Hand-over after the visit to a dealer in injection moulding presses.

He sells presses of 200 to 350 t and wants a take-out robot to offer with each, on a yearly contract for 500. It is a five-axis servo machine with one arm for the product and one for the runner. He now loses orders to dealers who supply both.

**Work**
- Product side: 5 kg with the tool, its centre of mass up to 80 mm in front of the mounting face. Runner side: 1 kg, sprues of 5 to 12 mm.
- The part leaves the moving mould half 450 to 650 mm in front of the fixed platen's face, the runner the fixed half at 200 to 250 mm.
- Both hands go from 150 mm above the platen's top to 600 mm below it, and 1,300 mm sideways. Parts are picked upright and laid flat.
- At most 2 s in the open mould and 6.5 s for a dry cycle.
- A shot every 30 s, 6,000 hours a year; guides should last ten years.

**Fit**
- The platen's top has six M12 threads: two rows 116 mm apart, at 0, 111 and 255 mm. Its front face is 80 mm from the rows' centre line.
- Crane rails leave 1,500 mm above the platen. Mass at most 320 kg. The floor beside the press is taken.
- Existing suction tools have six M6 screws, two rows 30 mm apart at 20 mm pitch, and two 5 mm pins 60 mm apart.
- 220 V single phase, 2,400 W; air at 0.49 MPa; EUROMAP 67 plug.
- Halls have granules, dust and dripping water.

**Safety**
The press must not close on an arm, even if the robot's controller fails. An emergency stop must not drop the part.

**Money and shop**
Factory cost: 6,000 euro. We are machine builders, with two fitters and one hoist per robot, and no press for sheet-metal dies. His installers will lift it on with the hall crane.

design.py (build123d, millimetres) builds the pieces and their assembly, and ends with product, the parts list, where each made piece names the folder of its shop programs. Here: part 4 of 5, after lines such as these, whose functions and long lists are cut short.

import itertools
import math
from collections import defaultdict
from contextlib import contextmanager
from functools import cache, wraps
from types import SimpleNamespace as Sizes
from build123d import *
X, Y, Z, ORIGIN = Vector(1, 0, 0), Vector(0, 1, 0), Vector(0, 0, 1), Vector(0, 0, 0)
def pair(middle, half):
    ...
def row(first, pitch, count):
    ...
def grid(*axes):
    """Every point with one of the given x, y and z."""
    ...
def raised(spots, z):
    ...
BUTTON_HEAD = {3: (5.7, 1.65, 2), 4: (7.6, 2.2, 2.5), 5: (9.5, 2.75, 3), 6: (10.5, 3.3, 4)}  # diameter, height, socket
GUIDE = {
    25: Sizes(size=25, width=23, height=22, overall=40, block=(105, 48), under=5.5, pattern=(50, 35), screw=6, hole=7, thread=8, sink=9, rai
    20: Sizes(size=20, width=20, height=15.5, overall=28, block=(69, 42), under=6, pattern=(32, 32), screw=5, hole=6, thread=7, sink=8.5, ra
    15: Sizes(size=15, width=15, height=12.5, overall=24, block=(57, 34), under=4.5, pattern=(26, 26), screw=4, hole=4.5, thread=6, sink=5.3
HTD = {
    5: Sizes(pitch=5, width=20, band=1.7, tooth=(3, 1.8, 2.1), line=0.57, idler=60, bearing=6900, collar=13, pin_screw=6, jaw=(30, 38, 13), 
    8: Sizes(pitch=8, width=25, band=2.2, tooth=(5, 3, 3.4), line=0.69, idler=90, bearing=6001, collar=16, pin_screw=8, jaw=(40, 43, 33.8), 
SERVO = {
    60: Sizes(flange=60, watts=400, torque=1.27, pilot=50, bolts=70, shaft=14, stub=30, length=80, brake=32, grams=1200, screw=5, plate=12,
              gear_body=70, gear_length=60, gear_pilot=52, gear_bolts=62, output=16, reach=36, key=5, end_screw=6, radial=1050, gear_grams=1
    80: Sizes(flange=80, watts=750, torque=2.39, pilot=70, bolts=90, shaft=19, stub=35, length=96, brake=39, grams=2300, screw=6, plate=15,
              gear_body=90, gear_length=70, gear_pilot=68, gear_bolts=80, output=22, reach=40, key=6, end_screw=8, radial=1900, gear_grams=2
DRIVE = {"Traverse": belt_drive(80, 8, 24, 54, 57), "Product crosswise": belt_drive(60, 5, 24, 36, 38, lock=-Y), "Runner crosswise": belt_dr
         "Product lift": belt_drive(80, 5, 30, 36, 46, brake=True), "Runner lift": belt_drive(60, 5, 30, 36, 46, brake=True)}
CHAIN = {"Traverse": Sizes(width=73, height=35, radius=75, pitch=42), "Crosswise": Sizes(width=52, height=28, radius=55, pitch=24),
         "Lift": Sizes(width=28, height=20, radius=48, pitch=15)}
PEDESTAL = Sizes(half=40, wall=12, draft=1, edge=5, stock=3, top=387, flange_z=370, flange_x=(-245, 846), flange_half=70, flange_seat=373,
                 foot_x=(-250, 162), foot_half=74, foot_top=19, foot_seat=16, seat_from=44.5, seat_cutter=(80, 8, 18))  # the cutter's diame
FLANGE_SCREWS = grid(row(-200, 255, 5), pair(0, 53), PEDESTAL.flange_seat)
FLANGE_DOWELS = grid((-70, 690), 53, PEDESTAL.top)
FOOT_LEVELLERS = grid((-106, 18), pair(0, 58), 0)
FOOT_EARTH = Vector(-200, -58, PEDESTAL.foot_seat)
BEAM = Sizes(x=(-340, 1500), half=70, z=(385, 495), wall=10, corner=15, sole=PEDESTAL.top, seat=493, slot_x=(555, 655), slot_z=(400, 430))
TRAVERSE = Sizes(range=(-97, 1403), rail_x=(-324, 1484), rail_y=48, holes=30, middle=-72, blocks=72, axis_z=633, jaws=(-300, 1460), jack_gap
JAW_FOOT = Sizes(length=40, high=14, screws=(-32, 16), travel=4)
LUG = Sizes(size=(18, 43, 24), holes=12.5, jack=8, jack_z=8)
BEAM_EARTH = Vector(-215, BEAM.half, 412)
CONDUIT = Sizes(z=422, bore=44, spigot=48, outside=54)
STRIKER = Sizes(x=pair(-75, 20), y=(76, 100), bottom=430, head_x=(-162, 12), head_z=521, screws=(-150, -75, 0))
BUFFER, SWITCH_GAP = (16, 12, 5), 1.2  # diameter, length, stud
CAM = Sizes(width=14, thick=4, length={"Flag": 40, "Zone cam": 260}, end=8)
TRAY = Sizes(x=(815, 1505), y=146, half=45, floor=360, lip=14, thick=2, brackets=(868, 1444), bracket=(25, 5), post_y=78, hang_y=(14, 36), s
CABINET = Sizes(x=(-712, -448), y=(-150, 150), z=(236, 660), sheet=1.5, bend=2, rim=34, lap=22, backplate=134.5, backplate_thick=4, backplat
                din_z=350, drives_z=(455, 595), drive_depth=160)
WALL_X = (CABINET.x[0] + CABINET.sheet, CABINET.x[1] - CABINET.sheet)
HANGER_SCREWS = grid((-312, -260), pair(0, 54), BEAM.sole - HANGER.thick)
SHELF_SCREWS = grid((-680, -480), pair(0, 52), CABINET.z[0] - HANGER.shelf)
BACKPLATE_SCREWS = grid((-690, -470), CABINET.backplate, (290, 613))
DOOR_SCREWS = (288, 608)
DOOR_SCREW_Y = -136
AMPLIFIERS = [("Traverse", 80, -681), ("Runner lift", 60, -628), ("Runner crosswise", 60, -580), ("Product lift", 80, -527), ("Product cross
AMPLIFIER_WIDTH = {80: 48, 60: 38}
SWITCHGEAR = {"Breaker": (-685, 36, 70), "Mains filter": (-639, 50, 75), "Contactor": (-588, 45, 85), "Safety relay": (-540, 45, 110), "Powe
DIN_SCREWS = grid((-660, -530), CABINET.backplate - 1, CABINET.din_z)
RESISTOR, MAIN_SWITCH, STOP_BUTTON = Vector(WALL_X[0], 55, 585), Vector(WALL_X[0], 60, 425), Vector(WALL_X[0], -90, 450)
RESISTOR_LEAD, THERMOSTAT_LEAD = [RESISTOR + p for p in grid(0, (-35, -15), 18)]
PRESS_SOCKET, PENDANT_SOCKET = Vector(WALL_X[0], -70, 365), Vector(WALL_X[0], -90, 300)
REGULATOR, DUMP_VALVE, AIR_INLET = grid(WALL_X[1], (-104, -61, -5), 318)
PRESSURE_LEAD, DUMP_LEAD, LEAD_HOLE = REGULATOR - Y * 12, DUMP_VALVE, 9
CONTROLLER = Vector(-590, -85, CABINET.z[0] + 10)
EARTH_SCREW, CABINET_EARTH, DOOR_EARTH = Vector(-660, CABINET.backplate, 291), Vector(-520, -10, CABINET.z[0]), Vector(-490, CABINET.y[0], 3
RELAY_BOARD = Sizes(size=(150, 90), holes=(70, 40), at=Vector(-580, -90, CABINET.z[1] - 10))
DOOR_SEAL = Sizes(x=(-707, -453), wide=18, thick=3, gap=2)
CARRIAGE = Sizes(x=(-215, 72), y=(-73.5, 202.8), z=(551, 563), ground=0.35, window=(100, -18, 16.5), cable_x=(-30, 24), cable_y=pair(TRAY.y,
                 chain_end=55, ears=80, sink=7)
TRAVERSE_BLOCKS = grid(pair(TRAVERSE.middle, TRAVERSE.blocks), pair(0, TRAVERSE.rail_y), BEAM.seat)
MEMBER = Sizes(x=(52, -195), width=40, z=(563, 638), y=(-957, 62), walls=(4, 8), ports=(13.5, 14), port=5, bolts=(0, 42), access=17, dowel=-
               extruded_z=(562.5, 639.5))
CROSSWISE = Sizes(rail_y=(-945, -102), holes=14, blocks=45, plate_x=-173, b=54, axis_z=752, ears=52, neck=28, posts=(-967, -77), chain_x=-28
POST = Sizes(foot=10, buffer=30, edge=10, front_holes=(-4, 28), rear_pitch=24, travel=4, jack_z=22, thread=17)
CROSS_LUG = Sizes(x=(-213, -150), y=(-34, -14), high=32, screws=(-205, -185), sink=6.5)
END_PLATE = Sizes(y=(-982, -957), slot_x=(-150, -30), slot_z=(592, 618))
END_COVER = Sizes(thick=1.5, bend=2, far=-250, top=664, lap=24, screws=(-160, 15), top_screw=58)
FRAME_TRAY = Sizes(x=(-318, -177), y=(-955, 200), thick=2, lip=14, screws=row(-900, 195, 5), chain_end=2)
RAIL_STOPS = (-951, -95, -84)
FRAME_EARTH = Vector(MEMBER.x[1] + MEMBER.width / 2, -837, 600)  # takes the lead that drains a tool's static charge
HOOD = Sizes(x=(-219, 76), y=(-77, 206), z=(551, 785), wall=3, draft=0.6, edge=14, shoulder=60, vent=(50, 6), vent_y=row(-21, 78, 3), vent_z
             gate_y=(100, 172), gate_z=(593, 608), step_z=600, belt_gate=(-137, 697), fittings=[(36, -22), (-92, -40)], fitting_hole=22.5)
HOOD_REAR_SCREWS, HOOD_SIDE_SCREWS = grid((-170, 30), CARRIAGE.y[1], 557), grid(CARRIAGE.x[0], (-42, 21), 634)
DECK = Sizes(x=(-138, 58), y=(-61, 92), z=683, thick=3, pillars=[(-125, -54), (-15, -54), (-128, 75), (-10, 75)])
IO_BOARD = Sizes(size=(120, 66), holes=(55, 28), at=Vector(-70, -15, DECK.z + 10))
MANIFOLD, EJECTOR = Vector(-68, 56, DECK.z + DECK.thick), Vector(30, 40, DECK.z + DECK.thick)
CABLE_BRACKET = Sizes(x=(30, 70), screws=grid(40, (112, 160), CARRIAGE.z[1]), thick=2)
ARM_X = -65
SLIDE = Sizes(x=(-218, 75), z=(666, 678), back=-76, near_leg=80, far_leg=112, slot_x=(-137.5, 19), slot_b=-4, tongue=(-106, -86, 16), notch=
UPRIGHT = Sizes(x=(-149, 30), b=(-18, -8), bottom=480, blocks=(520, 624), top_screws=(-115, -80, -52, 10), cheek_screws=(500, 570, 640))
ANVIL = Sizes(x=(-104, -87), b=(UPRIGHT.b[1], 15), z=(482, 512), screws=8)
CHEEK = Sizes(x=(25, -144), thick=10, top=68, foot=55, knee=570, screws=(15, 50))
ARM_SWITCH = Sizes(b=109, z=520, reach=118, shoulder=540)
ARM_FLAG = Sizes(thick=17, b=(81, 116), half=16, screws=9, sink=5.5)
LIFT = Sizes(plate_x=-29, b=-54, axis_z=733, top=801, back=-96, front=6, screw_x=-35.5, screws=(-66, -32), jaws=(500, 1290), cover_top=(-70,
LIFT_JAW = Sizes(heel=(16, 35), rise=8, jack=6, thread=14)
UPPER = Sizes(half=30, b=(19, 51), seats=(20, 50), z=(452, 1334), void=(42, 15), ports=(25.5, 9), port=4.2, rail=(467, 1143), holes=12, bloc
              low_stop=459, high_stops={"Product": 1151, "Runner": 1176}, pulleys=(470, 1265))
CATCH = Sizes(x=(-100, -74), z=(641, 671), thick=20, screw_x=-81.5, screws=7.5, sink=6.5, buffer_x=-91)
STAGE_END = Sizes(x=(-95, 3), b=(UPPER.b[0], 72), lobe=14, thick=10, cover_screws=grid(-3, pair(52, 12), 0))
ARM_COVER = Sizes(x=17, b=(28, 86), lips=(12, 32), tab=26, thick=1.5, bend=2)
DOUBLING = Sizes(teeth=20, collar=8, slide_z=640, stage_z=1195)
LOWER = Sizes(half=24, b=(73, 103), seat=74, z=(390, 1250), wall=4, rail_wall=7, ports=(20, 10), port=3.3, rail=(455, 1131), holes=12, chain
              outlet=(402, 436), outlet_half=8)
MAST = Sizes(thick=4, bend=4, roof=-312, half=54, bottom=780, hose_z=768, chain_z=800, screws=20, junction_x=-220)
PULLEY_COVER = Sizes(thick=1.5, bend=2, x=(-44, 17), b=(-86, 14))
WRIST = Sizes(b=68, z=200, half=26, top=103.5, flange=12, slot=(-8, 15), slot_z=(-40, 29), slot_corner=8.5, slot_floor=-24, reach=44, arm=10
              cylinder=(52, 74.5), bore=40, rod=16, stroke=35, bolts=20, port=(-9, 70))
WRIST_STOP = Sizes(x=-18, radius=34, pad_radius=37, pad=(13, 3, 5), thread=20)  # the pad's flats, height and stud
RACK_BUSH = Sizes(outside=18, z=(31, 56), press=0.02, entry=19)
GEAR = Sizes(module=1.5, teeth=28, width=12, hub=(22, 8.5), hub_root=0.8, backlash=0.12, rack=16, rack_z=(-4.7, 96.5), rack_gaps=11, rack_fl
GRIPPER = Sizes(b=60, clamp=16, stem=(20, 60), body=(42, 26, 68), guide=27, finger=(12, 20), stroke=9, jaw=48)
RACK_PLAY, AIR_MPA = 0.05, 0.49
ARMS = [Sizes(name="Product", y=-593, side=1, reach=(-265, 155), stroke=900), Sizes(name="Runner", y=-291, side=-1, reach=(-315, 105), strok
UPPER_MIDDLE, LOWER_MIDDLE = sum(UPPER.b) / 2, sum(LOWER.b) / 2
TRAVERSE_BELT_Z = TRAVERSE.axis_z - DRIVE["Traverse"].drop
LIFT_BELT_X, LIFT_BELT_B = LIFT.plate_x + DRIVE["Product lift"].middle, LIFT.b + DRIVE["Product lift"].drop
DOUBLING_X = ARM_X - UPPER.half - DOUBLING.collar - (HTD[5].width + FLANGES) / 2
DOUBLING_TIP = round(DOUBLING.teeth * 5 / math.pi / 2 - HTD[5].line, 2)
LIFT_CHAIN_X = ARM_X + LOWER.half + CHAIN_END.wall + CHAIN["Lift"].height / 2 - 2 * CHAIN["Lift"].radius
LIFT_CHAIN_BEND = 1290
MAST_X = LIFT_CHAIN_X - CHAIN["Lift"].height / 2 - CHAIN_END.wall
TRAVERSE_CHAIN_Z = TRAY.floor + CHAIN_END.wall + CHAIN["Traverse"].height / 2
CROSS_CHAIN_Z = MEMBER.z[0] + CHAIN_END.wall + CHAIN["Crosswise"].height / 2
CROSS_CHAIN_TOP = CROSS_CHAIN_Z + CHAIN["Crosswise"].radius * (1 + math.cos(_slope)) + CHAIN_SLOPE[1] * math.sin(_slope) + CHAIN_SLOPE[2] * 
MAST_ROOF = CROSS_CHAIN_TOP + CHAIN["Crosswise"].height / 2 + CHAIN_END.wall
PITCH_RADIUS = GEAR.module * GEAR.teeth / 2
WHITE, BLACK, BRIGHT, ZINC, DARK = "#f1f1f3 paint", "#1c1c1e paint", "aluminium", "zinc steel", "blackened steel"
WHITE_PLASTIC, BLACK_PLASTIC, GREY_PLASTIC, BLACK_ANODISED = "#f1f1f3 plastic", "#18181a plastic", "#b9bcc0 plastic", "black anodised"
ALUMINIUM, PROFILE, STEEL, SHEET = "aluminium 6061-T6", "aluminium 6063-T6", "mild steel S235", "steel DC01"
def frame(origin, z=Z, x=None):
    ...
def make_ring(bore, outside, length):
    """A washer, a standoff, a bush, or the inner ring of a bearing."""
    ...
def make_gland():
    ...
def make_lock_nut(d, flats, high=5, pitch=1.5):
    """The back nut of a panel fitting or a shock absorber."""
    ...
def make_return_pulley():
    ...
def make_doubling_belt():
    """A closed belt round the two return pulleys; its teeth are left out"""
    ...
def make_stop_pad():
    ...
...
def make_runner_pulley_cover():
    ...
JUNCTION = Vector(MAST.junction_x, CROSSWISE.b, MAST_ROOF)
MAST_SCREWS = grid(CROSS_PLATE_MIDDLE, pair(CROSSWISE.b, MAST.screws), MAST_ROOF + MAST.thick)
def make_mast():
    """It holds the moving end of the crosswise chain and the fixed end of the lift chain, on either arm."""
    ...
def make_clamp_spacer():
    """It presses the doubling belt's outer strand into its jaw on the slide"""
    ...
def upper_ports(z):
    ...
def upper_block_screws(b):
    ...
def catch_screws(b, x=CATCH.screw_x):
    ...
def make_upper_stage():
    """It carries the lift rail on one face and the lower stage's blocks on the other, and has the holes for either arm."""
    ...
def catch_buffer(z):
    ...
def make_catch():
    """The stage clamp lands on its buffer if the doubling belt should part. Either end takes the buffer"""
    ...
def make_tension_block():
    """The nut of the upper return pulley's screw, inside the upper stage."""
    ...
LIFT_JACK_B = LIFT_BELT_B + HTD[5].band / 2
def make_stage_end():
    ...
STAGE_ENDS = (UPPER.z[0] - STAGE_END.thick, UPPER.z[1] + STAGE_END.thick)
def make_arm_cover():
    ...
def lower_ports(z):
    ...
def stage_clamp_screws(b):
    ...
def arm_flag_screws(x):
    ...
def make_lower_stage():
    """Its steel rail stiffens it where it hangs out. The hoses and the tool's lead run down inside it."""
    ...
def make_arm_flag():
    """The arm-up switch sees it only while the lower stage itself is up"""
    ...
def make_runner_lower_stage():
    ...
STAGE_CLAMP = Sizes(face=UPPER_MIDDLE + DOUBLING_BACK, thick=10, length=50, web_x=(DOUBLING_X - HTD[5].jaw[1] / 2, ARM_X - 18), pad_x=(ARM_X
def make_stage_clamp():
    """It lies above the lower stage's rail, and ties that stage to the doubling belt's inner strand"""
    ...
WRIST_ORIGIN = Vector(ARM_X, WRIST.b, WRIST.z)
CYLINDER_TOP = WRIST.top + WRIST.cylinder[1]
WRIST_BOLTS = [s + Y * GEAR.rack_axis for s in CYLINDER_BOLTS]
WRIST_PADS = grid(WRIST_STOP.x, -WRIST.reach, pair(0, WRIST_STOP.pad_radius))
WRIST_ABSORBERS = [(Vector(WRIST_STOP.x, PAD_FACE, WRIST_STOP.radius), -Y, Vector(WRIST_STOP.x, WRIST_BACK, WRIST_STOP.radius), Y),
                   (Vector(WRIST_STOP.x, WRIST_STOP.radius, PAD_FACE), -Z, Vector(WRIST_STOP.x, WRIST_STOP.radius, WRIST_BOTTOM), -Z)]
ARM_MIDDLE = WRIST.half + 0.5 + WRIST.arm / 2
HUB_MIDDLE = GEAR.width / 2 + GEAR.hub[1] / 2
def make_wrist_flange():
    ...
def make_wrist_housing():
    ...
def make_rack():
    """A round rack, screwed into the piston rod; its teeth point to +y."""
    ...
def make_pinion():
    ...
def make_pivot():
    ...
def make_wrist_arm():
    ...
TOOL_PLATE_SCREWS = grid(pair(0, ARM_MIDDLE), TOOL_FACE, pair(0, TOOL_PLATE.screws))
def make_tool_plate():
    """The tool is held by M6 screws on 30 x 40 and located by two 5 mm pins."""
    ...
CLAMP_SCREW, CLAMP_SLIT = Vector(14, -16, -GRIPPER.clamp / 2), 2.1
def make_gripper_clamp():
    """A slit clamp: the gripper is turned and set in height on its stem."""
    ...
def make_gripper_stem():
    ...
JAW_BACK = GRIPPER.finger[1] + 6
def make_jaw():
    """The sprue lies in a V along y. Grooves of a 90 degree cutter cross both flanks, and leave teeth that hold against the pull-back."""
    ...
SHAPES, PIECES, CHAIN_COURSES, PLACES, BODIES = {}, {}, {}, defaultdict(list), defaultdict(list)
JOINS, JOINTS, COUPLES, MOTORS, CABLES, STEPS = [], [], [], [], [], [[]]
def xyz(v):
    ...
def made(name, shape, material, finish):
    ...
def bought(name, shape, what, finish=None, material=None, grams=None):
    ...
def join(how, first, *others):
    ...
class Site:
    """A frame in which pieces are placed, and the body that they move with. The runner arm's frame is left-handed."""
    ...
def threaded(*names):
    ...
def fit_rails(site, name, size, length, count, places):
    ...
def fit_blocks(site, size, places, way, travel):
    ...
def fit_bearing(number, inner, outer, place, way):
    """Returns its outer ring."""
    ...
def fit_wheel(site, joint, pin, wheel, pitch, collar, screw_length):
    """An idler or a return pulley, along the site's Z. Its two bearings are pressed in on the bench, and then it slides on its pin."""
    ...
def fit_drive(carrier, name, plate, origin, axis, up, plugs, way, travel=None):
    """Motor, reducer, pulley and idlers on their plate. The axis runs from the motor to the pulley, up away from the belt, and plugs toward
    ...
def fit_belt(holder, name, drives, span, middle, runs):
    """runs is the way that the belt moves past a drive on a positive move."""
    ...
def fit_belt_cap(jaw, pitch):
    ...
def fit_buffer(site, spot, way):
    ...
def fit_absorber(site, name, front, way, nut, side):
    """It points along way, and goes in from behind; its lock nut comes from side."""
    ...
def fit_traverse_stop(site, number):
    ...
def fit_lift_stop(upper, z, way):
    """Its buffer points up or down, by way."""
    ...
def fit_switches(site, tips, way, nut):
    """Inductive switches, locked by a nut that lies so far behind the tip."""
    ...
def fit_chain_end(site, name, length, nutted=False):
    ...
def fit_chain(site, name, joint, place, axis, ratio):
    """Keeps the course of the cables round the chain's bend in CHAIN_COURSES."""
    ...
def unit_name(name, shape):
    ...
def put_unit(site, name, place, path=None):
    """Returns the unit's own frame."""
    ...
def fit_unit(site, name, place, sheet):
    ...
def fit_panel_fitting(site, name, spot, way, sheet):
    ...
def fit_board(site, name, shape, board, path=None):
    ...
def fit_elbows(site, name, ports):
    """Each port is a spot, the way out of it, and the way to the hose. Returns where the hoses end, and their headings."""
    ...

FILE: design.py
# ---------------------------------------------------------------- Base, carriage and frame
def build_base(base):
    pedestal = base.put(made("Pedestal", make_pedestal(), "cast iron", WHITE))
    base.screws((12, 20), raised(FOOT_LEVELLERS, 20), -Z)
    base.screws((6, 12), base.washers("ISO7089 M6", [FOOT_EARTH], Z), -Z, "ISO7380")
    base.dowels((8, 20), pedestal, raised(FLANGE_DOWELS, PEDESTAL.top - 10), Z, Z)
    beam = base.put(made("Beam", make_beam(), STEEL, WHITE), Z)
    base.screws((10, 25), FLANGE_SCREWS, Z)
    base.grommet("Beam", beam, frame((sum(BEAM.slot_x) / 2, BEAM.half, sum(BEAM.slot_z) / 2), Y, X))
    base.screws((6, 20), [BEAM_EARTH], -Y)
    base.nuts("ISO4032 M6", base.washers("ISO7089 M6", [BEAM_EARTH - Y * BEAM.wall], -Y), -Y)
    fit_rails(base, "Traverse rail", 25, TRAVERSE.rail_x[1] - TRAVERSE.rail_x[0], TRAVERSE.holes, [Pos(p) for p in grid(sum(TRAVERSE.rail_x) / 2, pair(0, TRAVERSE.rail_y), BEAM.seat)])
    carriage = base.joint("traverse", "slide", "carriage", Vector(TRAVERSE.middle, 0, BEAM.seat + GUIDE[25].height), X, range=list(TRAVERSE.range))
    fit_blocks(carriage, 25, [Pos(p) for p in TRAVERSE_BLOCKS], -X, 430)
    for lug, foot, jaw in zip(map(base.at, lug_places()), map(base.at, jaw_places()), traverse_jaws(base)):
        jaw.put(made("Traverse jaw", make_traverse_jaw(), ALUMINIUM, BLACK_ANODISED), Z)
        foot.screws((6, 25), foot.washers("ISO7089 M6", raised(JAW_FOOT_HOLES, JAW_FOOT.high), Z), -Z)
        with lug.bench(f"tension lug {len(PLACES['Tension lug']) + 1}", Z, 40):
            lug.put(made("Tension lug", make_lug(), STEEL, DARK))
            lug.screws((LUG.jack, 35), [LUG_JACK - X * (35 - LUG.size[0] - TRAVERSE.jack_gap)], X)
            lug.nuts("ISO4032 M8", [LUG_JACK + X * LUG.size[0]], X, 20)
        lug.screws((8, 25), raised(LUG_HOLES, LUG.size[2] - 8.5), -Z)
    for x in TRAY.brackets:
        base.put(made("Tray bracket", make_tray_bracket(), STEEL, WHITE), -Z, 40, Pos(x, 0, 0))
    base.locked_screws((6, 12), raised(TRAY_HANGERS, BEAM.sole - TRAY.bracket[1]), Z)
    base.put(made("Tray", make_tray(), SHEET, WHITE), Z, 160)
    base.screws((4, 16), TRAY_SCREWS, -Z, "ISO7380")
    base.nuts("ISO10511 M4", raised(TRAY_SCREWS, TRAY.floor - TRAY.thick - TRAY.bracket[1]), -Z)
    fit_chain_end(base.at(Pos(TRAY.chain_end, TRAY.y, TRAY.floor)), "Traverse", 12, nutted=True)
    for number, place in enumerate(traverse_stop_places(), 1):
        fit_traverse_stop(base.at(place), number)
    for cam in CAM.length:
        for place in cam_places(cam):
            base.put(made(cam, make_cam(cam), STEEL, ZINC), Y, 30, place)
    base.screws((4, 12), [s + Y * CAM.thick for s in CAM_SCREWS], -Y, "ISO10642")
    return carriage


def traverse_jaws(base):
    return [base.at(place * Pos(0, 0, HTD[8].jaw[2])) for place in jaw_places()]


TRAVERSE_SWITCHES = [Vector(s.X, BEAM.half + CAM.thick + SWITCH_GAP, s.Z) for s in STRIKER_SWITCHES]


def build_carriage(base, carriage):
    top = CARRIAGE.z[1]
    bar = made("Saddle bar", make_saddle_bar(), STEEL, DARK)
    carriage.step([carriage.copy(bar, Pos(TRAVERSE.middle, y, BEAM.seat + GUIDE[25].overall)) for y in pair(0, TRAVERSE.rail_y)], Z)
    with carriage.bench("carriage plate", Z, 140):
        plate = carriage.put(made("Carriage plate", make_carriage_plate(), STEEL, WHITE))
        carriage.dowels((8, 20), plate, grid(MEMBER.x, MEMBER.dowel, CARRIAGE.z[0]), Z, Z)
        carriage.put(made("Striker", make_striker(), STEEL, ZINC), -Z)
        carriage.screws((10, 30), STRIKER_SCREWS, -Z)
        fit_chain_end(carriage.at(frame((CARRIAGE.chain_end, TRAY.y, CARRIAGE.z[0]), -Z, X)), "Traverse", 12)
        carriage.put(made("Tray bearer", make_bearer(), ALUMINIUM, WHITE), -Z)
        carriage.screws((6, 20), BEARER_SCREWS, Z)
        carriage.grommet("Carriage", plate, Pos(sum(CARRIAGE.cable_x) / 2, sum(CARRIAGE.cable_y) / 2, top))
        carriage.grommet("Lead", plate, Pos(*CARRIAGE.lead_hole, top))
    carriage.screws((6, 30), carriage_block_screws(top - CARRIAGE.sink), -Z)
    fit_switches(carriage, TRAVERSE_SWITCHES, Y, STRIKER.y[1] - TRAVERSE_SWITCHES[0].Y)
    drive = fit_drive(carriage, "Traverse", made("Traverse drive plate", make_traverse_drive_plate(), ALUMINIUM, BRIGHT), Vector(TRAVERSE.middle, TRAVERSE_PLATE_Y, TRAVERSE.axis_z), -Y, Z, X, Z, 80)
    carriage.screws((6, 25), raised(TRAVERSE_EARS, top + EAR["Traverse"]), -Z)
    fit_belt(base, "Traverse", [drive], TRAVERSE.jaws[1] - TRAVERSE.jaws[0], Vector(sum(TRAVERSE.jaws) / 2, 0, TRAVERSE_BELT_Z), -X)
    for jaw in traverse_jaws(base):
        fit_belt_cap(jaw, 8)
    fit_chain(base, "Traverse", "traverse", Pos(TRAY.bend, TRAY.y, TRAVERSE_CHAIN_Z), X, 0.5)
    carriage.put(made("Cable bracket", make_cable_bracket(), SHEET, BLACK), Z)
    carriage.locked_screws((4, 12), raised(CABLE_BRACKET.screws, top + CABLE_BRACKET.thick), -Z)
    return drive


def arm_site(arm, part):
    return Site(f"{arm.name.lower()} {part}", Y * arm.y, (X, Y * arm.side, Z))


def build_frame(carriage):
    bottom, top = MEMBER.z
    with carriage.bench("frame", Z, 60):
        carriage.put(made("Far member", make_member("far"), PROFILE, WHITE))
        carriage.screws((4, 6), carriage.washers("ISO7089 M4", [FRAME_EARTH], X), -X)
        carriage.put(made("End plate", make_end_plate(), ALUMINIUM, WHITE), -Y)
        carriage.screws((6, 35), member_ports(MEMBER.x[1], END_PLATE.y[0] + 6.5), Y)
        carriage.put(made("Near member", make_member("near"), PROFILE, WHITE), Y)
        carriage.screws((6, 35), member_ports(MEMBER.x[0], END_PLATE.y[0] + 6.5), Y)
        carriage.put(made("Frame tray", make_frame_tray(), SHEET, WHITE), -Z)
        carriage.locked_screws((5, 12), grid(MEMBER.x[1], FRAME_TRAY.screws, bottom - FRAME_TRAY.thick), Z)
        for arm in ARMS:
            fit_chain_end(carriage.at(frame((CROSSWISE.chain_x, arm.y + arm.side * FRAME_TRAY.chain_end, bottom), Z, Y)), "Crosswise", 12, nutted=True)
    carriage.screws((8, 20), carriage.washers("ISO7089 M8", grid(MEMBER.x, MEMBER.bolts, bottom + MEMBER.walls[1]), Z, top - bottom), -Z, deep=top - bottom)
    carriage.locked_screws((4, 10), BEARER_TRAY_SCREWS, -Z, "ISO7380")
    fit_rails(carriage, "Crosswise rail", 20, CROSSWISE.rail_y[1] - CROSSWISE.rail_y[0], CROSSWISE.holes, [frame((x, sum(CROSSWISE.rail_y) / 2, top), Z, Y) for x in MEMBER.x])
    for arm, other in zip(ARMS[::-1], ARMS):  # the slides share their rails, so each has its whole range only while the other stands at its own end
        name, slide = f"{arm.name.lower()} crosswise", arm_site(arm, "slide")
        carriage.joint(name, "slide", slide.body, Vector(sum(MEMBER.x) / 2, arm.y, top + GUIDE[20].height), Y, range=list(arm.reach),
                       after={f"{other.name.lower()} crosswise": other.reach[other.side < 0]})
        fit_blocks(slide, 20, [frame(p, Z, Y) for p in grid(MEMBER.x, pair(0, CROSSWISE.blocks), top)], Y * -arm.side, arm.y - END_PLATE.y[0] + 90)
    carriage.screws((6, 10), grid(MEMBER.x[0], RAIL_STOPS, top), -Z)
    carriage.screws((4, 6), grid(SLIDE.switch[0], MEMBER.flags, top), -Z, "ISO7380")
    for end, place in POST_PLACES.items():
        post = carriage.at(place)
        post.put(made(f"{end} belt post", make_belt_post(end), ALUMINIUM, BLACK_ANODISED), Z)
        post.screws((6, 20), post.washers("ISO7089 M6", raised(POST_HOLES[end], POST.foot), Z), -Z)
        fit_buffer(post, Vector(HTD[5].jaw[0] / 2, 0, POST.buffer), X)
    carriage.put(made("Crosswise lug", make_crosswise_lug(), ALUMINIUM, BLACK_ANODISED), Z)
    carriage.screws((6, 35), raised(CROSS_LUG_SCREWS, top + CROSS_LUG.high - CROSS_LUG.sink), -Z)
    carriage.screws((6, 60), [CROSS_JACK], -Y)


# ---------------------------------------------------------------- Arms
VACUUM_PORTS = [(Vector(WRIST.half, *WRIST.port), X, Vector(0, 0.6, 0.8)), (Vector(-WRIST.half, *WRIST.port), -X, -Y)]  # the tool's own hose plugs into the second


def build_wrist(lower):
    """Returns the ends of its three hoses."""
    site, w = lower.at(Pos(WRIST_ORIGIN)), WRIST
    flip = site.joint("wrist", "hinge", "tool plate", ORIGIN, X, range=[0, 90])
    rack = site.joint("wrist rack", "slide", "wrist rack", Vector(0, GEAR.rack_axis, w.top), -Z)
    cylinder = f"compact air cylinder {w.bore} x {w.stroke}, double acting, with two reed switches"
    site.put(made("Wrist flange", make_wrist_flange(), ALUMINIUM, BLACK_ANODISED), -Z)
    lower.screws((4, 25), lower_ports(LOWER.z[0] - w.flange), Z)
    with site.bench("wrist", -Z, 40):
        at = Pos(0, GEAR.rack_axis, w.top)
        by = site.step([site.copy(bought("Flip cylinder", make_cylinder(), cylinder, BLACK, "aluminium", 340), at), rack.copy(bought("Flip piston", make_piston(), cylinder, "steel", "steel", 120), at)])
        teeth = rack.put(made("Rack", make_rack(), "alloy steel 42CrMo4", "steel"), -Z, 30, Pos(0, GEAR.rack_axis, 0))
        with site.bench("wrist housing", -Z, 130):
            housing = site.put(made("Wrist housing", make_wrist_housing(), ALUMINIUM, BLACK_ANODISED))
            b, length = RACK_BUSH, RACK_BUSH.z[1] - RACK_BUSH.z[0]
            bush = bought("Rack bush", make_ring(GEAR.rack, b.outside + b.press, length), f"plain bearing bush {GEAR.rack} x {b.outside} x {length}, PTFE lined", "bronze", "bronze")
            site.pressed(bush, housing, [Vector(0, GEAR.rack_axis, b.z[0])], Z, Z, w.top - b.z[0] + 5)
        for way in (X, -X):
            join("press", housing, fit_bearing(w.bearing, flip, site, frame(way * w.half, -way), way))
        pinion = flip.put(made("Pinion", make_pinion(), "alloy steel 42CrMo4", "steel"), Y, 60, frame(ORIGIN, X, Z))
        pivot = flip.put(made("Pivot", make_pivot(), "steel C45", "steel"), X, 70, frame(ORIGIN, X, Z))
        # Each cross pin is driven with a block behind its hub, so that the bearings take none of the force; the pinion's block slides in through the housing's window.
        flip.dowels((w.pin, 20), pivot, [Vector(HUB_MIDDLE, 0, -10)], Z, -Z)
        for way in (X, -X):
            flip.washers("DIN 988 shim 12 x 15 x 0.5", [way * w.half], way)
            flip.put(made("Wrist arm", make_wrist_arm(), ALUMINIUM, BLACK_ANODISED), way, 30, Pos(way * ARM_MIDDLE))
        flip.dowels((w.pin, 24), pivot, grid(pair(0, ARM_MIDDLE), 0, -12), Z, -Z)
        for absorber in WRIST_ABSORBERS:
            fit_absorber(site, "Wrist", *absorber)
        with flip.bench("tool plate", -Y, 60):
            flip.put(made("Tool plate", make_tool_plate(), ALUMINIUM, BRIGHT))
            flip.stand(bought("Stop pad", make_stop_pad(), "hardened rest pad, hexagon {} x {}, M{} stud".format(*WRIST_STOP.pad), DARK, "steel"), WRIST_PADS, Y)
        flip.screws((4, 16), [s + Y * 4.5 for s in TOOL_PLATE_SCREWS], Y)
        back, out = [p + at.position for p in CYLINDER_PORTS]
        ends = fit_elbows(site, "Flow control", [(out, X, Vector(0, -0.6, 0.8)), (back, X, Vector(0, -0.5, 0.87))])
        ends += fit_elbows(site, "Elbow", VACUUM_PORTS)
    site.screws((5, 100), raised(WRIST_BOLTS, CYLINDER_TOP + w.flange), -Z)
    COUPLES.append({"follows": "wrist rack", "drive": "wrist", "ratio": round(math.radians(PITCH_RADIUS), 4), "between": [teeth, pinion]})
    torque = AIR_MPA * math.pi / 4 * (w.bore ** 2 - w.rod ** 2) * PITCH_RADIUS / 1000
    MOTORS.append({"joint": "wrist", "by": by, "rated": round(0.85 * torque, 1), "peak": round(torque, 1), "speed": 225})
    return ends[:3]


GRIPPER_Z = LOWER.z[0] - GRIPPER.stem[1] - GRIPPER.body[2]


def build_gripper(lower):
    """Returns the ends of its two hoses."""
    g, top = GRIPPER, lower.point(ARM_X, GRIPPER.b, LOWER.z[0])
    holder, site = Site(lower.body, top, (-X, -Y, Z)), Site(lower.body, Vector(top.X, top.Y, GRIPPER_Z))
    what = "long-stroke parallel gripper, air cylinder of bore 20, double acting, with grip switch"
    fingers = [site.at(Rot(0, 0, 180 * k)).joint(f"jaw {k + 1}", "slide", f"jaw {k + 1}", Vector(sum(g.finger) / 2, 0, 6), -X, range=[0, g.stroke]) for k in range(2)]
    clamp = holder.put(made("Gripper clamp", make_gripper_clamp(), ALUMINIUM, BRIGHT), -Z)
    lower.screws((4, 30), lower_ports(LOWER.z[0] - g.clamp), Z)
    with site.bench("gripper", -Z, 40):
        case, *moving = site.step([site.copy(bought("Gripper", make_gripper(), what, BRIGHT, "aluminium", 230))] + [f.copy(bought("Gripper finger", make_finger(), what, "steel", "steel", 18)) for f in fingers])
        stem = site.put(made("Gripper stem", make_gripper_stem(), "steel C45", DARK), Z, 20, Pos(0, 0, g.body[2]))
        for finger in fingers:
            finger.put(made("Jaw", make_jaw(), ALUMINIUM, BRIGHT), X, 30)
            finger.screws((4, 12), grid(JAW_BACK, 0, FINGER_SCREWS), -X)
        ends = fit_elbows(site, "Elbow", [(port, X, hose) for port, hose in zip(GRIPPER_PORTS[::-1], (Z, Vector(0, 0.6, 0.8)))])
    holder.screws((5, 25), [CLAMP_SCREW], -X)
    join("clamp", clamp, stem)
    MOTORS.extend({"joint": f.body, "by": [case, finger], "rated": 42, "peak": 42, "speed": 150} for f, finger in zip(fingers, moving))
    return ends


def lift_jaws(upper):
    return [upper.at(frame((LIFT_BELT_X, LIFT_BELT_B + HTD[5].band, z), -Y, Z * way)) for z, way in zip(LIFT.jaws, (-1, 1))]


def build_arm(arm):
    """The slide with its two stages and its hand, built on the bench and lowered on its blocks."""
    slide, upper, lower = [arm_site(arm, part) for part in ("slide", "upper stage", "lower stage")]
    name, lift = arm.name, f"{arm.name.lower()} lift"
    hand = {"Product": "", "Runner": "Runner "}[name]
    slide.joint(lift, "slide", upper.body, Vector(ARM_X, UPPER.seats[0] - 10, sum(UPRIGHT.blocks) / 2), -Z, range=[0, arm.stroke / 2])
    upper.joint(lower.body, "slide", lower.body, Vector(ARM_X, LOWER.seat - 10, sum(UPPER.blocks) / 2), -Z)
    with slide.bench(f"{name.lower()} arm", Z, 520):
        upper.put(made("Upper stage", make_upper_stage(), PROFILE, WHITE), symmetry=Plane.YZ.offset(ARM_X))
        with upper.bench(f"{name.lower()} catch", Y, 30):
            upper.put(made("Catch", make_catch(), STEEL, DARK), symmetry=Plane.XY.offset(sum(CATCH.z) / 2))
            fit_buffer(upper, catch_buffer(CATCH.z[1]), Z)
        upper.screws((6, 20), catch_screws(UPPER.b[1] + CATCH.thick - CATCH.sink), -Y)
        upper.put(made("Tension block", make_tension_block(), ALUMINIUM, BRIGHT), Z, 100, Pos(ARM_X - UPPER.void[0] / 2, UPPER_MIDDLE, UPPER.pulleys[1]))
        for z, way, jaw in zip(UPPER.z, (-1, 1), lift_jaws(upper)):
            outside = z + way * STAGE_END.thick
            with upper.bench(f"{name.lower()} stage end {z}", Z * way, 60):
                upper.put(made("Stage end", make_stage_end(), ALUMINIUM, WHITE), place=Pos(0, 0, min(z, outside)), symmetry=Plane.XY.offset(STAGE_END.thick / 2))
                upper.screws((LIFT_JAW.jack, 30), [Vector(LIFT_BELT_X, LIFT_JACK_B, outside)], Z * -way)
                upper.nuts("ISO4032 M6", [Vector(LIFT_BELT_X, LIFT_JACK_B, z)], Z * -way, 35)
                jaw.put(made("Lift jaw", make_lift_jaw(), ALUMINIUM, BLACK_ANODISED), -X, 30)
            upper.screws((5, 25), upper_ports(outside), Z * -way)
        pulley = bought("Return pulley", make_return_pulley(), f"idler timing pulley HTD 5M, {DOUBLING.teeth} teeth, bored for bearings", BRIGHT, "aluminium")
        pin = made("Return pin", make_return_pin(), "alloy steel 42CrMo4", DARK)
        wheels = [fit_wheel(upper.at(frame((ARM_X - UPPER.half, UPPER_MIDDLE, z), -X, Z)), f"{name.lower()} return {k}", pin, pulley, 5, DOUBLING.collar, length)
                  for k, z, length in zip((1, 2), UPPER.pulleys, (45, 55))]
        upper.screws((6, 55), [Vector(ARM_X, UPPER_MIDDLE, STAGE_ENDS[1])], -Z)
        loop = upper.copy(bought("Doubling belt", make_doubling_belt(), "timing belt HTD 5M x 20, polyurethane with steel cords, endless", "black rubber", "rubber"),
                          Pos(DOUBLING_X, UPPER_MIDDLE, sum(UPPER.pulleys) / 2))
        threaded(loop)
        with lower.bench(f"{name.lower()} lower stage", Y, 100):
            lower.put(made(hand + "lower stage" if hand else "Lower stage", make_runner_lower_stage() if hand else make_lower_stage(), PROFILE, WHITE))
            fit_rails(lower, "Lower stage rail", 15, LOWER.rail[1] - LOWER.rail[0], LOWER.holes, [frame((ARM_X, LOWER.seat, sum(LOWER.rail) / 2), -Y, Z)])
            hoses = build_gripper(lower) if hand else build_wrist(lower)
            fit_blocks(upper, 15, [frame((ARM_X, LOWER.seat, z), -Y, Z) for z in UPPER.blocks], Z, 700)
            fit_chain_end(lower.at(frame((ARM_X + LOWER.half, LOWER_MIDDLE, LOWER.chain_z), X, Z)), "Lift", 8)
            lower.put(made("Stage clamp", make_stage_clamp(), ALUMINIUM, BRIGHT), -Y, symmetry=Plane.XY.offset(DOUBLING.stage_z))
            lower.screws((4, 16), stage_clamp_screws(LOWER.b[0] + LOWER.rail_wall), -Y, deep=20)
            lower.put(made("Arm flag", make_arm_flag(), STEEL, ZINC), -X, symmetry=Plane.XY.offset(ARM_SWITCH.z))
            lower.screws((4, 16), arm_flag_screws(ARM_X - LOWER.half - ARM_FLAG.thick + ARM_FLAG.sink), X)
        upper.screws((4, 12), upper_block_screws(UPPER_MIDDLE + UPPER.void[1] / 2), Y, deep=20)
        fit_rails(upper, "Lift rail", 20, UPPER.rail[1] - UPPER.rail[0], UPPER.holes, [frame((ARM_X, UPPER.seats[0], sum(UPPER.rail) / 2), -Y, Z)])
        fit_blocks(slide, 20, [frame((ARM_X, UPPER.seats[0], z), -Y, Z) for z in UPRIGHT.blocks], Z, 700)
        fit_lift_stop(upper, UPPER.low_stop, 1)
        fit_lift_stop(upper, UPPER.high_stops[name], -1)
        jaw = made("Doubling jaw", make_doubling_jaw(), ALUMINIUM, BLACK_ANODISED)
        moving_jaw = lower.put(jaw, [Y * -2.5, X * -60], place=frame((DOUBLING_X, UPPER_MIDDLE + DOUBLING_TIP, DOUBLING.stage_z), Y, Z))
        lower.screws((4, 20), doubling_screws(STAGE_CLAMP.face + STAGE_CLAMP.thick, DOUBLING.stage_z), -Y)
        with slide.bench(f"{name.lower()} upright", -Y, 60):
            slide.put(made("Upright", make_upright(), ALUMINIUM, WHITE), symmetry=Plane.XZ.offset(-sum(UPRIGHT.b) / 2))
            slide.put(made("Anvil", make_anvil(), STEEL, DARK), Y, symmetry=Plane.XY.offset(sum(ANVIL.z) / 2))
            slide.screws((5, 20), ANVIL_SCREWS, Y)
        slide.screws((5, 16), upright_block_screws(UPRIGHT.b[0]), Y)
        slide.put(made("Clamp spacer", make_clamp_spacer(), ALUMINIUM, BRIGHT), -X, 60, frame((DOUBLING_X, UPRIGHT.b[1], DOUBLING.slide_z), Y, Z))
        fixed_jaw = slide.put(jaw, [Y * 2.5, X * -60], place=frame((DOUBLING_X, UPPER_MIDDLE - DOUBLING_TIP, DOUBLING.slide_z), -Y, Z))
        slide.screws((4, 45), doubling_screws(UPRIGHT.b[0], DOUBLING.slide_z), Y)
        for cheek, x in zip((made("Cheek", make_cheek(), ALUMINIUM, WHITE), made("Far cheek", make_cheek(True), ALUMINIUM, WHITE)), CHEEK.x):
            slide.put(cheek, Y, 130, Pos(x, 0, 0), Plane.YZ)
        slide.screws((5, 20), grid(CHEEK.x, UPRIGHT.b[0], UPRIGHT.cheek_screws), Y)
        slide.put(made(hand + "slide plate" if hand else "Slide plate", make_runner_slide_plate() if hand else make_slide_plate(), ALUMINIUM, WHITE), -Y, 150)
        slide.screws((5, 20), raised(SLIDE_FRAME_SCREWS[:len(UPRIGHT.top_screws)], SLIDE.z[1] - SLIDE.sink), -Z)
        slide.screws((5, 16), raised(SLIDE_FRAME_SCREWS[len(UPRIGHT.top_screws):], SLIDE.z[1] - SLIDE.sink), -Z)
        fit_buffer(slide, SLIDE_BUFFER, Y)
    slide.screws((5, 12), slide_block_screws(SLIDE.z[1] - SLIDE.sink), -Z)
    COUPLES.append({"follows": lower.body, "drive": lift, "ratio": 1, "between": [moving_jaw, fixed_jaw], "belt": loop})
    COUPLES.append({"follows": f"{name.lower()} return 1", "drive": f"{name.lower()} return 2", "between": wheels, "belt": loop})
    return hoses


LIFT_SWITCH = Vector(ARM_X - LOWER.half - ARM_FLAG.thick - SWITCH_GAP, ARM_SWITCH.b, ARM_SWITCH.z)
CROSS_SWITCH = Vector(*SLIDE.switch, MEMBER.z[1] + BUTTON_HEAD[4][1] + SWITCH_GAP)


def drive_arm(arm, carriage):
    """The slide's two drives, its lift belt, chains, switches and covers."""
    slide, upper = arm_site(arm, "slide"), arm_site(arm, "upper stage")
    name, top, runner = arm.name, SLIDE.z[1], arm.side < 0
    cross = fit_drive(slide, f"{name} crosswise", made("Crosswise drive plate", make_crosswise_drive_plate(), ALUMINIUM, WHITE), Vector(CROSSWISE.plate_x, CROSSWISE.b, CROSSWISE.axis_z), X, Z, Y, Z, 80)
    slide.screws((5, 55), raised(CROSS_EARS, top + EAR["Crosswise"]), -Z)
    lift = fit_drive(slide, f"{name} lift", made(f"{name} lift plate", make_lift_drive_plate(f"{name} lift"), ALUMINIUM, WHITE), Vector(LIFT.plate_x, LIFT.b, LIFT.axis_z), X, -Y, Z, [Z * 13, Y * -110])
    slide.screws((6, 25), grid(LIFT.screw_x, LIFT.screws, SLIDE.z[0]), Z)
    fit_belt(upper, name + " lift", [lift], LIFT.jaws[1] - LIFT.jaws[0], Vector(LIFT_BELT_X, LIFT_BELT_B, sum(LIFT.jaws) / 2), -Z)
    for jaw in lift_jaws(upper):
        fit_belt_cap(jaw, 5)
    fit_switches(slide, [LIFT_SWITCH], -X, LIFT_SWITCH.X - CHEEK.x[1] + CHEEK.thick / 2)
    with slide.bench(f"{name.lower()} mast", Z, 60):
        slide.put(made("Mast", make_mast(), STEEL, WHITE), symmetry=Plane.XZ.offset(-CROSSWISE.b))
        fit_chain_end(slide.at(frame((MAST_X, LOWER_MIDDLE, MAST.chain_z), X, Z)), "Lift", 8)
        fit_chain_end(slide.at(frame((CROSSWISE.chain_x, CROSSWISE.b, MAST_ROOF), -Z, Y)), "Crosswise", 8)
        fit_unit(slide, "Junction box", frame(JUNCTION, -Z, X), MAST.thick)
    slide.locked_screws((5, 16), MAST_SCREWS, -Z)
    fit_chain(slide, "Lift", arm_site(arm, "lower stage").body, frame((LIFT_CHAIN_X, LOWER_MIDDLE, LIFT_CHAIN_BEND), X, Z), -Z, 1)
    fit_chain(carriage, "Crosswise", cross.joint, frame(slide.point(CROSSWISE.chain_x, -CROSSWISE.bend_y, CROSS_CHAIN_Z), Z, slide.way(-Y)), Y, 0.5)
    slide.put(made("Runner pulley cover" if runner else "Pulley cover", make_runner_pulley_cover() if runner else make_pulley_cover(), SHEET, WHITE), X, 70)
    slide.locked_screws((4, 8), grid(LIFT.screw_x, LIFT.cover_top, LIFT.top + PULLEY_COVER.thick), -Z, "ISO7380")
    fit_switches(slide, [CROSS_SWITCH], Z, top - CROSS_SWITCH.Z)
    if not runner:
        gauge = slide.at(Pos(*SLIDE.gauge, top))
        gauge.put(bought("Vacuum switch", make_vacuum_switch(), "vacuum switch 24 V PNP, -100 to 0 kPa", "#c98f8b plastic", "PBT-GF30", 35), Z)
        gauge.screws((4, 16), raised(GAUGE_SCREWS, 6), -Z)
    return cross, lift


def cover_arm(arm):
    upper = arm_site(arm, "upper stage")
    upper.put(made("Arm cover", make_arm_cover(), SHEET, WHITE), Y, 70, symmetry=Plane.XY.offset(sum(STAGE_ENDS) / 2))
    for z, way in zip(STAGE_ENDS, (-1, 1)):
        upper.locked_screws((4, 8), raised(STAGE_END.cover_screws, z + way * ARM_COVER.thick), Z * -way, "ISO7380")

# ---------------------------------------------------------------- Valve deck, cabinet and covers
def build_deck(carriage):
    pillars = [Vector(x, y, CARRIAGE.z[1]) for x, y in DECK.pillars]
    carriage.stand(bought("Deck pillar", make_pillar(), f"hexagon spacer M5 x {DECK.z - CARRIAGE.z[1]}, male and female", ZINC, "steel"), pillars, Z)
    with carriage.bench("valve deck", Z, 60):
        deck = carriage.put(made("Valve deck", make_deck(), STEEL, ZINC))
        carriage.standoffs(3, deck, [IO_BOARD.at + s for s in board_holes(IO_BOARD, -10)], Z)
        fit_board(carriage.at(Pos(IO_BOARD.at)), "IO board", make_io_board(), IO_BOARD)
        fit_unit(carriage, "Valve manifold", Pos(MANIFOLD), DECK.thick)
        fit_unit(carriage, "Ejector", Pos(EJECTOR), DECK.thick)
    carriage.locked_screws((5, 12), raised(pillars, DECK.z + DECK.thick), -Z)


def fit_cap(base, end, way):
    base.put(made(f"{end.title()} cap", make_cap(end), "ABS", WHITE_PLASTIC), way, 60)
    base.cover_screws(CAP_SCREWS[end], -Y)


def build_cabinet(base):
    c = CABINET
    fit_cap(base, "root", -X)
    base.put(bought("Conduit", make_conduit(), "corrugated conduit 54 with spigot ends", BLACK_PLASTIC, "PA6"), -X, 30, frame((WALL_X[1], 0, CONDUIT.z), X))
    with base.bench("hanger", -Z, 40):
        shelf = base.put(made("Shelf", make_shelf(), STEEL, BLACK))
        post = base.put(made("Hanger post", make_hanger_post(), STEEL, BLACK), Z, 30, Pos(HANGER_MIDDLE, 0, c.z[0]))
        join("weld", post, shelf, base.put(made("Hanger plate", make_hanger_plate(), STEEL, BLACK), Z))
    base.screws((8, 20), HANGER_SCREWS, Z)
    with base.bench("cabinet", -X, 260):
        floor = base.put(made("Cabinet floor", make_cabinet_floor(), SHEET, WHITE))
        base.clinch_nuts(6, floor, raised(SHELF_SCREWS, c.z[0] + c.sheet), Z)
        base.earth_stud(6, floor, CABINET_EARTH, Z)
        base.standoffs(4, floor, CONTROLLER_POSTS, Z)
        with base.bench("cabinet wall", Z, 60):
            wall = base.put(made("Cabinet wall", make_cabinet_wall(), SHEET, WHITE))
            base.clinch_nuts(4, wall, grid(WALL_X[0] + c.sheet, DOOR_SCREW_Y, DOOR_SCREWS), X)
            base.standoffs(4, wall, [Vector(s.X, REAR_WALL, s.Z) for s in BACKPLATE_SCREWS], -Y)
        with base.bench("cabinet side", Z, 440):
            side = base.put(made("Cabinet side", make_cabinet_side(), SHEET, WHITE))
            base.clinch_nuts(4, side, grid(WALL_X[1] - c.sheet, DOOR_SCREW_Y, DOOR_SCREWS), -X)
        with base.bench("cabinet roof", Z, 60):
            roof = base.put(made("Cabinet roof", make_cabinet_roof(), SHEET, WHITE))
            base.standoffs(3, roof, RELAY_BOARD_POSTS, -Z)
        join("weld", wall, floor, side, roof)
        join("weld", side, floor, roof)
        for panel, lead, way in ((wall, RESISTOR_LEAD, X), (wall, THERMOSTAT_LEAD, X), (side, PRESSURE_LEAD, -X), (side, DUMP_LEAD, -X)):
            base.grommet("Cabinet", panel, frame(lead + way * c.sheet, way))
        put_unit(base, "Fan", FAN_PLACE, [Z * 40, Y * -300])
        mat = raised(unit_screws("Air filter"), CASE["Air filter"][2])
        put_unit(base, "Air filter", INLET_PLACE).screws((4, 20), mat, -Z, "ISO7380")
        for name, place in {**WALL_UNITS, **SIDE_UNITS}.items():
            fit_unit(base, name, place, c.sheet)
        base.at(WALL_UNITS["Main switch"]).stand(bought("Mains gland", make_gland(), "GLAND M16", BLACK_PLASTIC), [SWITCH_GLAND], -Y)
        with base.bench("backplate", -Y, 310):
            base.put(made("Backplate", make_backplate(), STEEL, ZINC))
            for (_, flange, _), place in zip(AMPLIFIERS, AMPLIFIER_PLACES):
                what = f"servo drive 220 V {SERVO[flange].watts} W, {({60: 8.5, 80: 14})[flange]} A peak, with safe torque off and dynamic brake"
                base.put(bought(f"Servo drive {SERVO[flange].watts} W", make_amplifier(flange), what, BLACK_PLASTIC, "PC", 19 * AMPLIFIER_WIDTH[flange] + 200), -Y, 30, place)
            base.screws((4, 8), seen_from(AMPLIFIER_PLACES, AMPLIFIER_SCREWS), Y)
            rail = base.put(bought("Top-hat rail", make_din_rail(), "top-hat rail 35 x 7.5, EN 60715", ZINC, "steel"), -Y, 30, Pos(0, c.backplate, c.din_z))
            base.locked_screws((4, 6), DIN_SCREWS + [EARTH_SCREW], Y, "ISO7380")
        base.screws((4, 12), BACKPLATE_SCREWS, Y)
        outlet = put_unit(base, "Air filter", OUTLET_PLACE)
        outlet.screws((4, 20), mat, -Z, "ISO7380")
        outlet.nuts("ISO10511 M4", raised(mat, -c.sheet), -Z)
        fit_board(base.at(RELAY_BOARD_PLACE), "Relay board", make_relay_board(), RELAY_BOARD, [Z * 40, Y * 130])
        put_unit(base, "Controller", CONTROLLER_PLACE, [Z * 40, Y * -140]).screws((4, 40), raised(unit_screws("Controller"), CASE["Controller"][2]), -Z)
    base.screws((6, 20), SHELF_SCREWS, Z)
    for name, (x, _, _) in SWITCHGEAR.items():
        join("snap", rail, base.put(unit_name(name, make_switchgear(name)), -Y, 300, Pos(x, c.backplate, c.din_z)))
    fit_panel_fitting(base, "Stop button", STOP_BUTTON, -X, c.sheet)
    fit_panel_fitting(base, "Pendant socket", PENDANT_SOCKET, -X, c.sheet)
    base.put(bought("Bulkhead elbow", make_bulkhead_elbow(), "push-in bulkhead elbow M16 x 1.5 for 8 mm tube", BLACK_PLASTIC, "PBT-GF30", 30), X, 25, frame(AIR_INLET, X, -Y))
    base.stand(bought("Lock nut M16", make_lock_nut(16, 20), "lock nut M16 x 1.5", BLACK_PLASTIC, "PA6"), [AIR_INLET - X * c.sheet], -X)
    seal = bought("Door seal", make_door_seal(), "self-adhesive sealing strip, T section 18 x 4.5", "black rubber", "rubber EPDM")
    for pan, z, way in zip((floor, roof), c.z, (1, -1)):
        join("glue", pan, base.put(seal, [Y * 3, Z * 14 * way, Y * -30], place=Pos(0, 0, z + way * (c.rim + DOOR_SEAL.gap / 2))))
    with base.bench("door", -Y, 40):
        base.earth_stud(4, base.put(made("Door", make_door(), SHEET, WHITE)), DOOR_EARTH, Y)
        fit_unit(base, "Handle", HANDLE_PLACE, c.sheet)
    for x, way in zip(c.x, (X, -X)):
        base.locked_screws((4, 8), grid(x, DOOR_SCREW_Y, DOOR_SCREWS), way, "ISO7380")


def close_covers(base, carriage):
    fit_cap(base, "nose", X)
    with carriage.bench("hood", Z, 250):
        carriage.put(made("Hood", make_hood(), "ABS", WHITE_PLASTIC))
        for name, (x, y) in zip(("Buzzer", "Breather"), HOOD.fittings):
            fit_panel_fitting(carriage, name, Vector(x, y, HOOD.z[1]), Z, HOOD.wall)
    carriage.cover_screws(HOOD_REAR_SCREWS, -Y)
    carriage.cover_screws(HOOD_SIDE_SCREWS, X)
    carriage.put(made("End cover", make_end_cover(), SHEET, WHITE), -Y)
    carriage.locked_screws((4, 8), grid(END_COVER.screws, END_MIDDLE, MEMBER.z[0] - END_COVER.thick), Z, "ISO7380")
    carriage.locked_screws((4, 8), grid(END_COVER.top_screw - 6, END_MIDDLE, MEMBER.z[1] + END_COVER.thick), -Z, "ISO7380")


# ================================================================ Cables and hoses, but for the hoses at the hands
# Cable ties hold them at each chain end and on the cable bracket. The ties, ring lugs and ferrules are left out
LANE, LIFT_LANE = 8, 3.2
COLUMNS = row(-1.5 * LANE, LANE, 4)
POWER, ENCODER, SIGNAL, LEAD = (7, "black rubber"), (6, "#2c2f33 plastic"), (5, "#55585c plastic"), (3, "black rubber")
AIR, HOSE, RED_HOSE, WIRE, EARTH = (8, "#2458a8 plastic"), (6, "#18181a plastic"), (6, "#c8202a plastic"), (4, "#55585c plastic"), (3.6, "#7ea32a plastic")
CORES = ((3.6, "#6b4a2b plastic"), (3.6, "#2f5fb0 plastic"))  # two single cores of 2.5 mm2
BRAKE_LANE = 18.5


def course(site, radius, *corners):
    """(body, point, heading) along straight lines through corners, which are rounded."""
    points = [site.point(*c) if isinstance(c, tuple) else c for c in corners]
    ways = [(b - a).normalized() for a, b in zip(points, points[1:])]
    marks = [(points[0], ways[0])]
    for corner, before, after in zip(points[1:], ways, ways[1:]):
        reach = radius * math.tan(math.radians(before.get_angle(after)) / 2)
        marks += [(corner - before * reach, before), (corner + after * reach, after)]
    return [(site.body, point, heading) for point, heading in marks + [(points[-1], ways[-1])]]


def lane(bundle, offset):
    """One cable of a bundle: its offset at the first point is carried round each bend."""
    marks, last = [], bundle[0][2]
    for body, point, heading in bundle:
        offset, last = offset - (last + heading) * (offset.dot(heading) / (1 + last.dot(heading))), heading
        marks.append((body, point + offset, heading))
    return marks


def lay(kind, *legs):
    """A leg is a lane, or a site and corners that lead from the lane before it to the lane after it."""
    marks = []
    for k, leg in enumerate(legs):
        if isinstance(leg, tuple):
            ends = [marks[-1][1]] if marks else [], [legs[k + 1][0][1]] if k + 1 < len(legs) else []
            leg = course(leg[0], 3.1 * kind[0], *ends[0], *leg[1:], *ends[1])
        for mark in leg:
            if not marks or (mark[1] - marks[-1][1]).length > 1.5:
                marks.append(mark)
    CABLES.append({"d": kind[0], "finish": kind[1], "through": [[body, xyz(point), xyz(heading)] for body, point, heading in marks]})


def moved(point, x=None, y=None, z=None):
    return Vector(point.X if x is None else x, point.Y if y is None else y, point.Z if z is None else z)


def trunk_course(base, carriage):
    """From the cabinet through the conduit and the beam, out of its slot, along the chain and up through the carriage."""
    level, exit_x, rise_x = sum(BEAM.slot_z) / 2, sum(BEAM.slot_x) / 2 - BEAM.half + BEAM.wall / 2, sum(CARRIAGE.cable_x) / 2
    upper = TRAVERSE_CHAIN_Z + 2 * CHAIN["Traverse"].radius
    return (course(base, 60, (WALL_X[1] - 3, 0, CONDUIT.z), (-300, 0, CONDUIT.z), (-200, 0, level), (exit_x, 0, level), (exit_x + TRAY.y, TRAY.y, level), (725, TRAY.y, level),
                   (785, TRAY.y, TRAVERSE_CHAIN_Z), (TRAY.chain_end - 15, TRAY.y, TRAVERSE_CHAIN_Z))
            + CHAIN_COURSES["traverse"] + course(carriage, 43, (CARRIAGE.chain_end + 15, TRAY.y, upper), (rise_x, TRAY.y, upper), (rise_x, TRAY.y, upper + 46)))


def slide_course(arm, carriage):
    """Over the traverse motor, out of the hood's gate, along the tray and through the arm's crosswise chain."""
    y, chain_x, lane_x, z = TRAY.y, CROSSWISE.chain_x, -236, CROSS_CHAIN_Z
    mouth = (chain_x, arm.y + arm.side * (FRAME_TRAY.chain_end + 20), z)
    if arm.side > 0:
        way = course(carriage, 34, (-116, y, 690), (-152, y, 690), (-152, y, 575), (lane_x, y, 575), (lane_x, -440, 575), (chain_x, -530, z), mouth)
    else:
        way = (course(carriage, 34, (-132, y, 706), (-168, y, 706), (-168, y, 591), (lane_x, y, 591), (lane_x, -100, 591), (lane_x, -180, 636), (lane_x, -215, 636), (chain_x, -300, 636), (chain_x, -315, 636))
               + course(carriage, 28, (chain_x, -320, 636), (chain_x, -360, 636), (chain_x, -360, z), mouth))
    slide = arm_site(arm, "slide")
    return way + CHAIN_COURSES[f"{arm.name.lower()} crosswise"] + [(slide.body, slide.point(chain_x, CROSSWISE.b + 15, CROSS_CHAIN_TOP), slide.way(Y))]


def lift_course(arm):
    """Under the mast, over the lift chain, down inside the lower stage and out above the hand."""
    slide, lower, b = arm_site(arm, "slide"), arm_site(arm, "lower stage"), LOWER_MIDDLE
    level, down_x, inlet, outlet = MAST.hose_z, LIFT_CHAIN_X + 2 * CHAIN["Lift"].radius, LOWER.inlet[1] - 9, LOWER.outlet[0] + 13
    return (course(slide, 22, (LIFT_CHAIN_X - 24, b, level), (LIFT_CHAIN_X, b, level), (LIFT_CHAIN_X, b, MAST.chain_z - 5)) + CHAIN_COURSES[lower.body]
            + course(lower, 22, (down_x, b, LOWER.chain_z + 15), (down_x, b, inlet), (ARM_X, b, inlet - down_x + ARM_X), (ARM_X, b, outlet), (ARM_X, b - 24, outlet)))


IO_PLUGS = {"Line": (40, -20), "Buzzer": (21, -25), "Valves": (22, 23), "Product": (-5, 22), "Runner": (-32, 22), "Mould": (-38, -22), "Outside": (-25, -22), "Limit": (-12, -22)}


def io_plug(name):
    return IO_BOARD.at + Vector(*IO_PLUGS[name], 1.6)


def wire_arm(arm, base, carriage, trunk, drives, hands):
    slide, lower = arm_site(arm, "slide"), arm_site(arm, "lower stage")
    bundle, riser, product_arm = slide_course(arm, carriage), lift_course(arm), arm.side > 0
    in_arm = lambda p: (p.X, (p.Y - arm.y) * arm.side, p.Z)
    motor_layer, hose_layer = Z * (arm.side * LANE / 2), Z * (-arm.side * LANE / 2)
    low, high = CROSS_CHAIN_TOP - LANE / 2, CROSS_CHAIN_TOP + LANE / 2
    cables = [(axis, kind, plug) for axis in ("lift", "crosswise") for kind, plug in zip((POWER, ENCODER), drives[f"{arm.name} {axis}"].plugs)]
    cables.append(("lift", WIRE, cables[0][2] + X * 5))  # the brake's lead, in a lane of its own
    for column, (axis, kind, plug) in zip(COLUMNS + [BRAKE_LANE], cables):
        first = lane(trunk, Vector(0, column * arm.side, 0) if kind == WIRE else Vector(0, column, LANE * product_arm))
        second = lane(bundle, Y * column + motor_layer)
        x, (px, pb, pz) = second[-1][1].X, in_arm(plug)
        tail = [(x, 92, low), (x + 42, 92, 796), (x + 42, 30, 796), (px, -20, pz), (px, pb + 11, pz)] if axis == "lift" else [(x, pb + 1, low), (px, pb + 1, pz + 11)]
        head = from_relay(base, f"{arm.name} brake", first) if kind == WIRE else from_amplifier(base, f"{arm.name} {axis}", first)
        lay(kind, head, first, (carriage, moved(first[-1][1], z=second[0][1].Z)), second, (slide, *tail))
    lanes = [lane(riser, slide.way(Vector(0, u, v) * LIFT_LANE)) for u, v in ((-1, 1), (-1, -1), (1, 1), (1, -1))]
    ports = [MANIFOLD + p for p in MANIFOLD_PORTS[1 if product_arm else 3:]][:2] + [EJECTOR + EJECTOR_PORTS[1]]
    hand_ways = ([(30, [], 36), (14, [], 70), (40, [(-12, 46, 400)], 45)] if product_arm else [(40, [(-20, 44, 408)], 30), (22, [(-26, 16, 400)], 55)])
    for k, ((mouth, heading), (turn, via, lead)) in enumerate(zip(hands, hand_ways)):
        second, third, port = lane(bundle, Y * COLUMNS[(2, 3, 1)[k]] + hose_layer), lanes[k], ports[k]
        start, (x, _, _), (ex, _, ez) = second[0][1], in_arm(second[-1][1]), in_arm(third[-1][1])
        if not product_arm:
            head = [moved(port, y=114), moved(port, y=114, z=736), moved(start, x=-90, z=736), moved(start, x=-122)]
        else:
            head = [moved(start, x=port.X)] if k < 2 else [moved(port, y=108), moved(port, x=-25, y=108), moved(start, x=-70)]
        lay(RED_HOSE if product_arm else HOSE, (carriage, port, *head), second, (slide, (x, 104 + 6 * k, high), moved(third[0][1], x=-154)), third,
            (lower, (ex, turn, ez), *via, mouth - heading * lead, mouth))
    second, plug, box_end = lane(bundle, Y * COLUMNS[0] + hose_layer), io_plug(arm.name), (JUNCTION.X, JUNCTION.Y + CASE["Junction box"][1] / 2, high + 4)
    start = second[0][1]
    head = [moved(plug, z=752), (-84, 108, 752), (-84, 108, start.Z), moved(start, x=-104)] if product_arm else [moved(plug, z=760), moved(start, x=plug.X, z=760), moved(start, x=plug.X)]
    lay(SIGNAL, (carriage, plug, *head), second, (slide, (second[-1][1].X, 104, high), (box_end[0], 104, box_end[2]), box_end))
    home, raised_arm, gauge, hand = [(JUNCTION.X, JUNCTION.Y + p.Y, JUNCTION.Z - p.Z) for p in JUNCTION_PLUGS]
    back = LIFT.b - DRIVE[f"{arm.name} lift"].servo.flange / 2 - 8
    behind = lambda plug, k, z: [plug, (*plug[:2], 806 - 4 * k), (-200 + 5 * k, -10, 806 - 4 * k), (-132 + 5 * k, back, 806 - 4 * k), (-132 + 5 * k, back, z)]
    tail, low_tail = CROSS_SWITCH + SWITCH_TAIL, LIFT_SWITCH - X * SWITCH_TAIL.Z
    lay(LEAD, (slide, *behind(home, 0, 672), (-100, -80, 672), (tail.X, -80, 672), (tail.X, -80, 712), (tail.X, tail.Y, 712), tuple(tail)))
    lay(LEAD, (slide, *behind(raised_arm, 1, 655), (-127, -28, 640), (-127, -28, low_tail.Z), (-172, -28, low_tail.Z), (-172, low_tail.Y, low_tail.Z), tuple(low_tail)))
    ex, _, ez = in_arm(lanes[3][-1][1])
    sensor = ([(ex, 45, ez), (-98, 45, ez), (-98, 85, 361), (ARM_X, 85, 361), (ARM_X, WRIST.b + GEAR.rack_axis + WRIST.cylinder[0] / 2 + 2, 361)] if product_arm else
              [(ex, 25, ez), (ARM_X, 25, GRIPPER_Z + 35), (ARM_X, GRIPPER.b - GRIPPER.body[1] / 2 - 2, GRIPPER_Z + 35)])
    lay((4, LEAD[1]), (slide, hand, (*hand[:2], 800), (hand[0], 102, 790), moved(lanes[3][0][1], x=-154)), lanes[3], (lower, *sensor))
    if product_arm:
        (x, b), top = SLIDE.gauge, SLIDE.z[1]
        lay(LEAD, (slide, *behind(gauge, 2, 668), (-100, -80, 668), (x, -80, 668), (x, -80, top + 24), (x, b - 19, top + 24)))
        tee = in_arm(lanes[2][0][1])  # the switch's sensing tube leaves the vacuum hose by a push-in tee, which is left out
        lay((4, "#c9ccd0 plastic"), (slide, tee, (tee[0], tee[1], 812), (-155, back - 4, 812), (-120, back - 4, 770), (-120, back - 4, 674), (x + 12, -84, 674), (x + 12, -84, 704), (x, -20, 704),
                                     (x, b - 45, top + 60), (x, b - 11, top + 60), (x, b - 11, top + 40)))


def from_amplifier(base, name, first):
    x, start = next(x for axis, _, x in AMPLIFIERS if axis == name) - 6, first[0][1]
    return base, moved(start, x=x, z=CABINET.drives_z[0]), moved(start, x=x)


RELAY_PLUGS = {"Controller": (12, 32), "Arms": (-42, 32), "Press": (-22, -33), "Product brake": (34, -34), "Runner brake": (52, -34)}


def relay_plug(name):
    return (RELAY_BOARD_PLACE * Pos(*RELAY_PLUGS[name], 1.6)).position


def from_relay(base, name, first):
    plug, start = relay_plug(name), first[0][1]
    return base, plug, moved(plug, y=-95, z=600), moved(plug, y=-95, z=start.Z), moved(start, x=-500)


def controller_plug(k):
    """One of its four plugs, or with k = 4 its terminal strip."""
    return CONTROLLER + Vector(*((34 * k - 51, -30) if k < 4 else (0, 32)), CASE["Controller"][2] + 8)


def terminal(name, level, k=0):
    """A terminal of the switchgear: level is 1 for its upper row and -1 for its lower one."""
    x, width, depth = SWITCHGEAR[name]
    return Vector(x - width / 2 + 5.5 + 11 * k, CABINET.backplate + 20 - depth, CABINET.din_z + 36 * level)
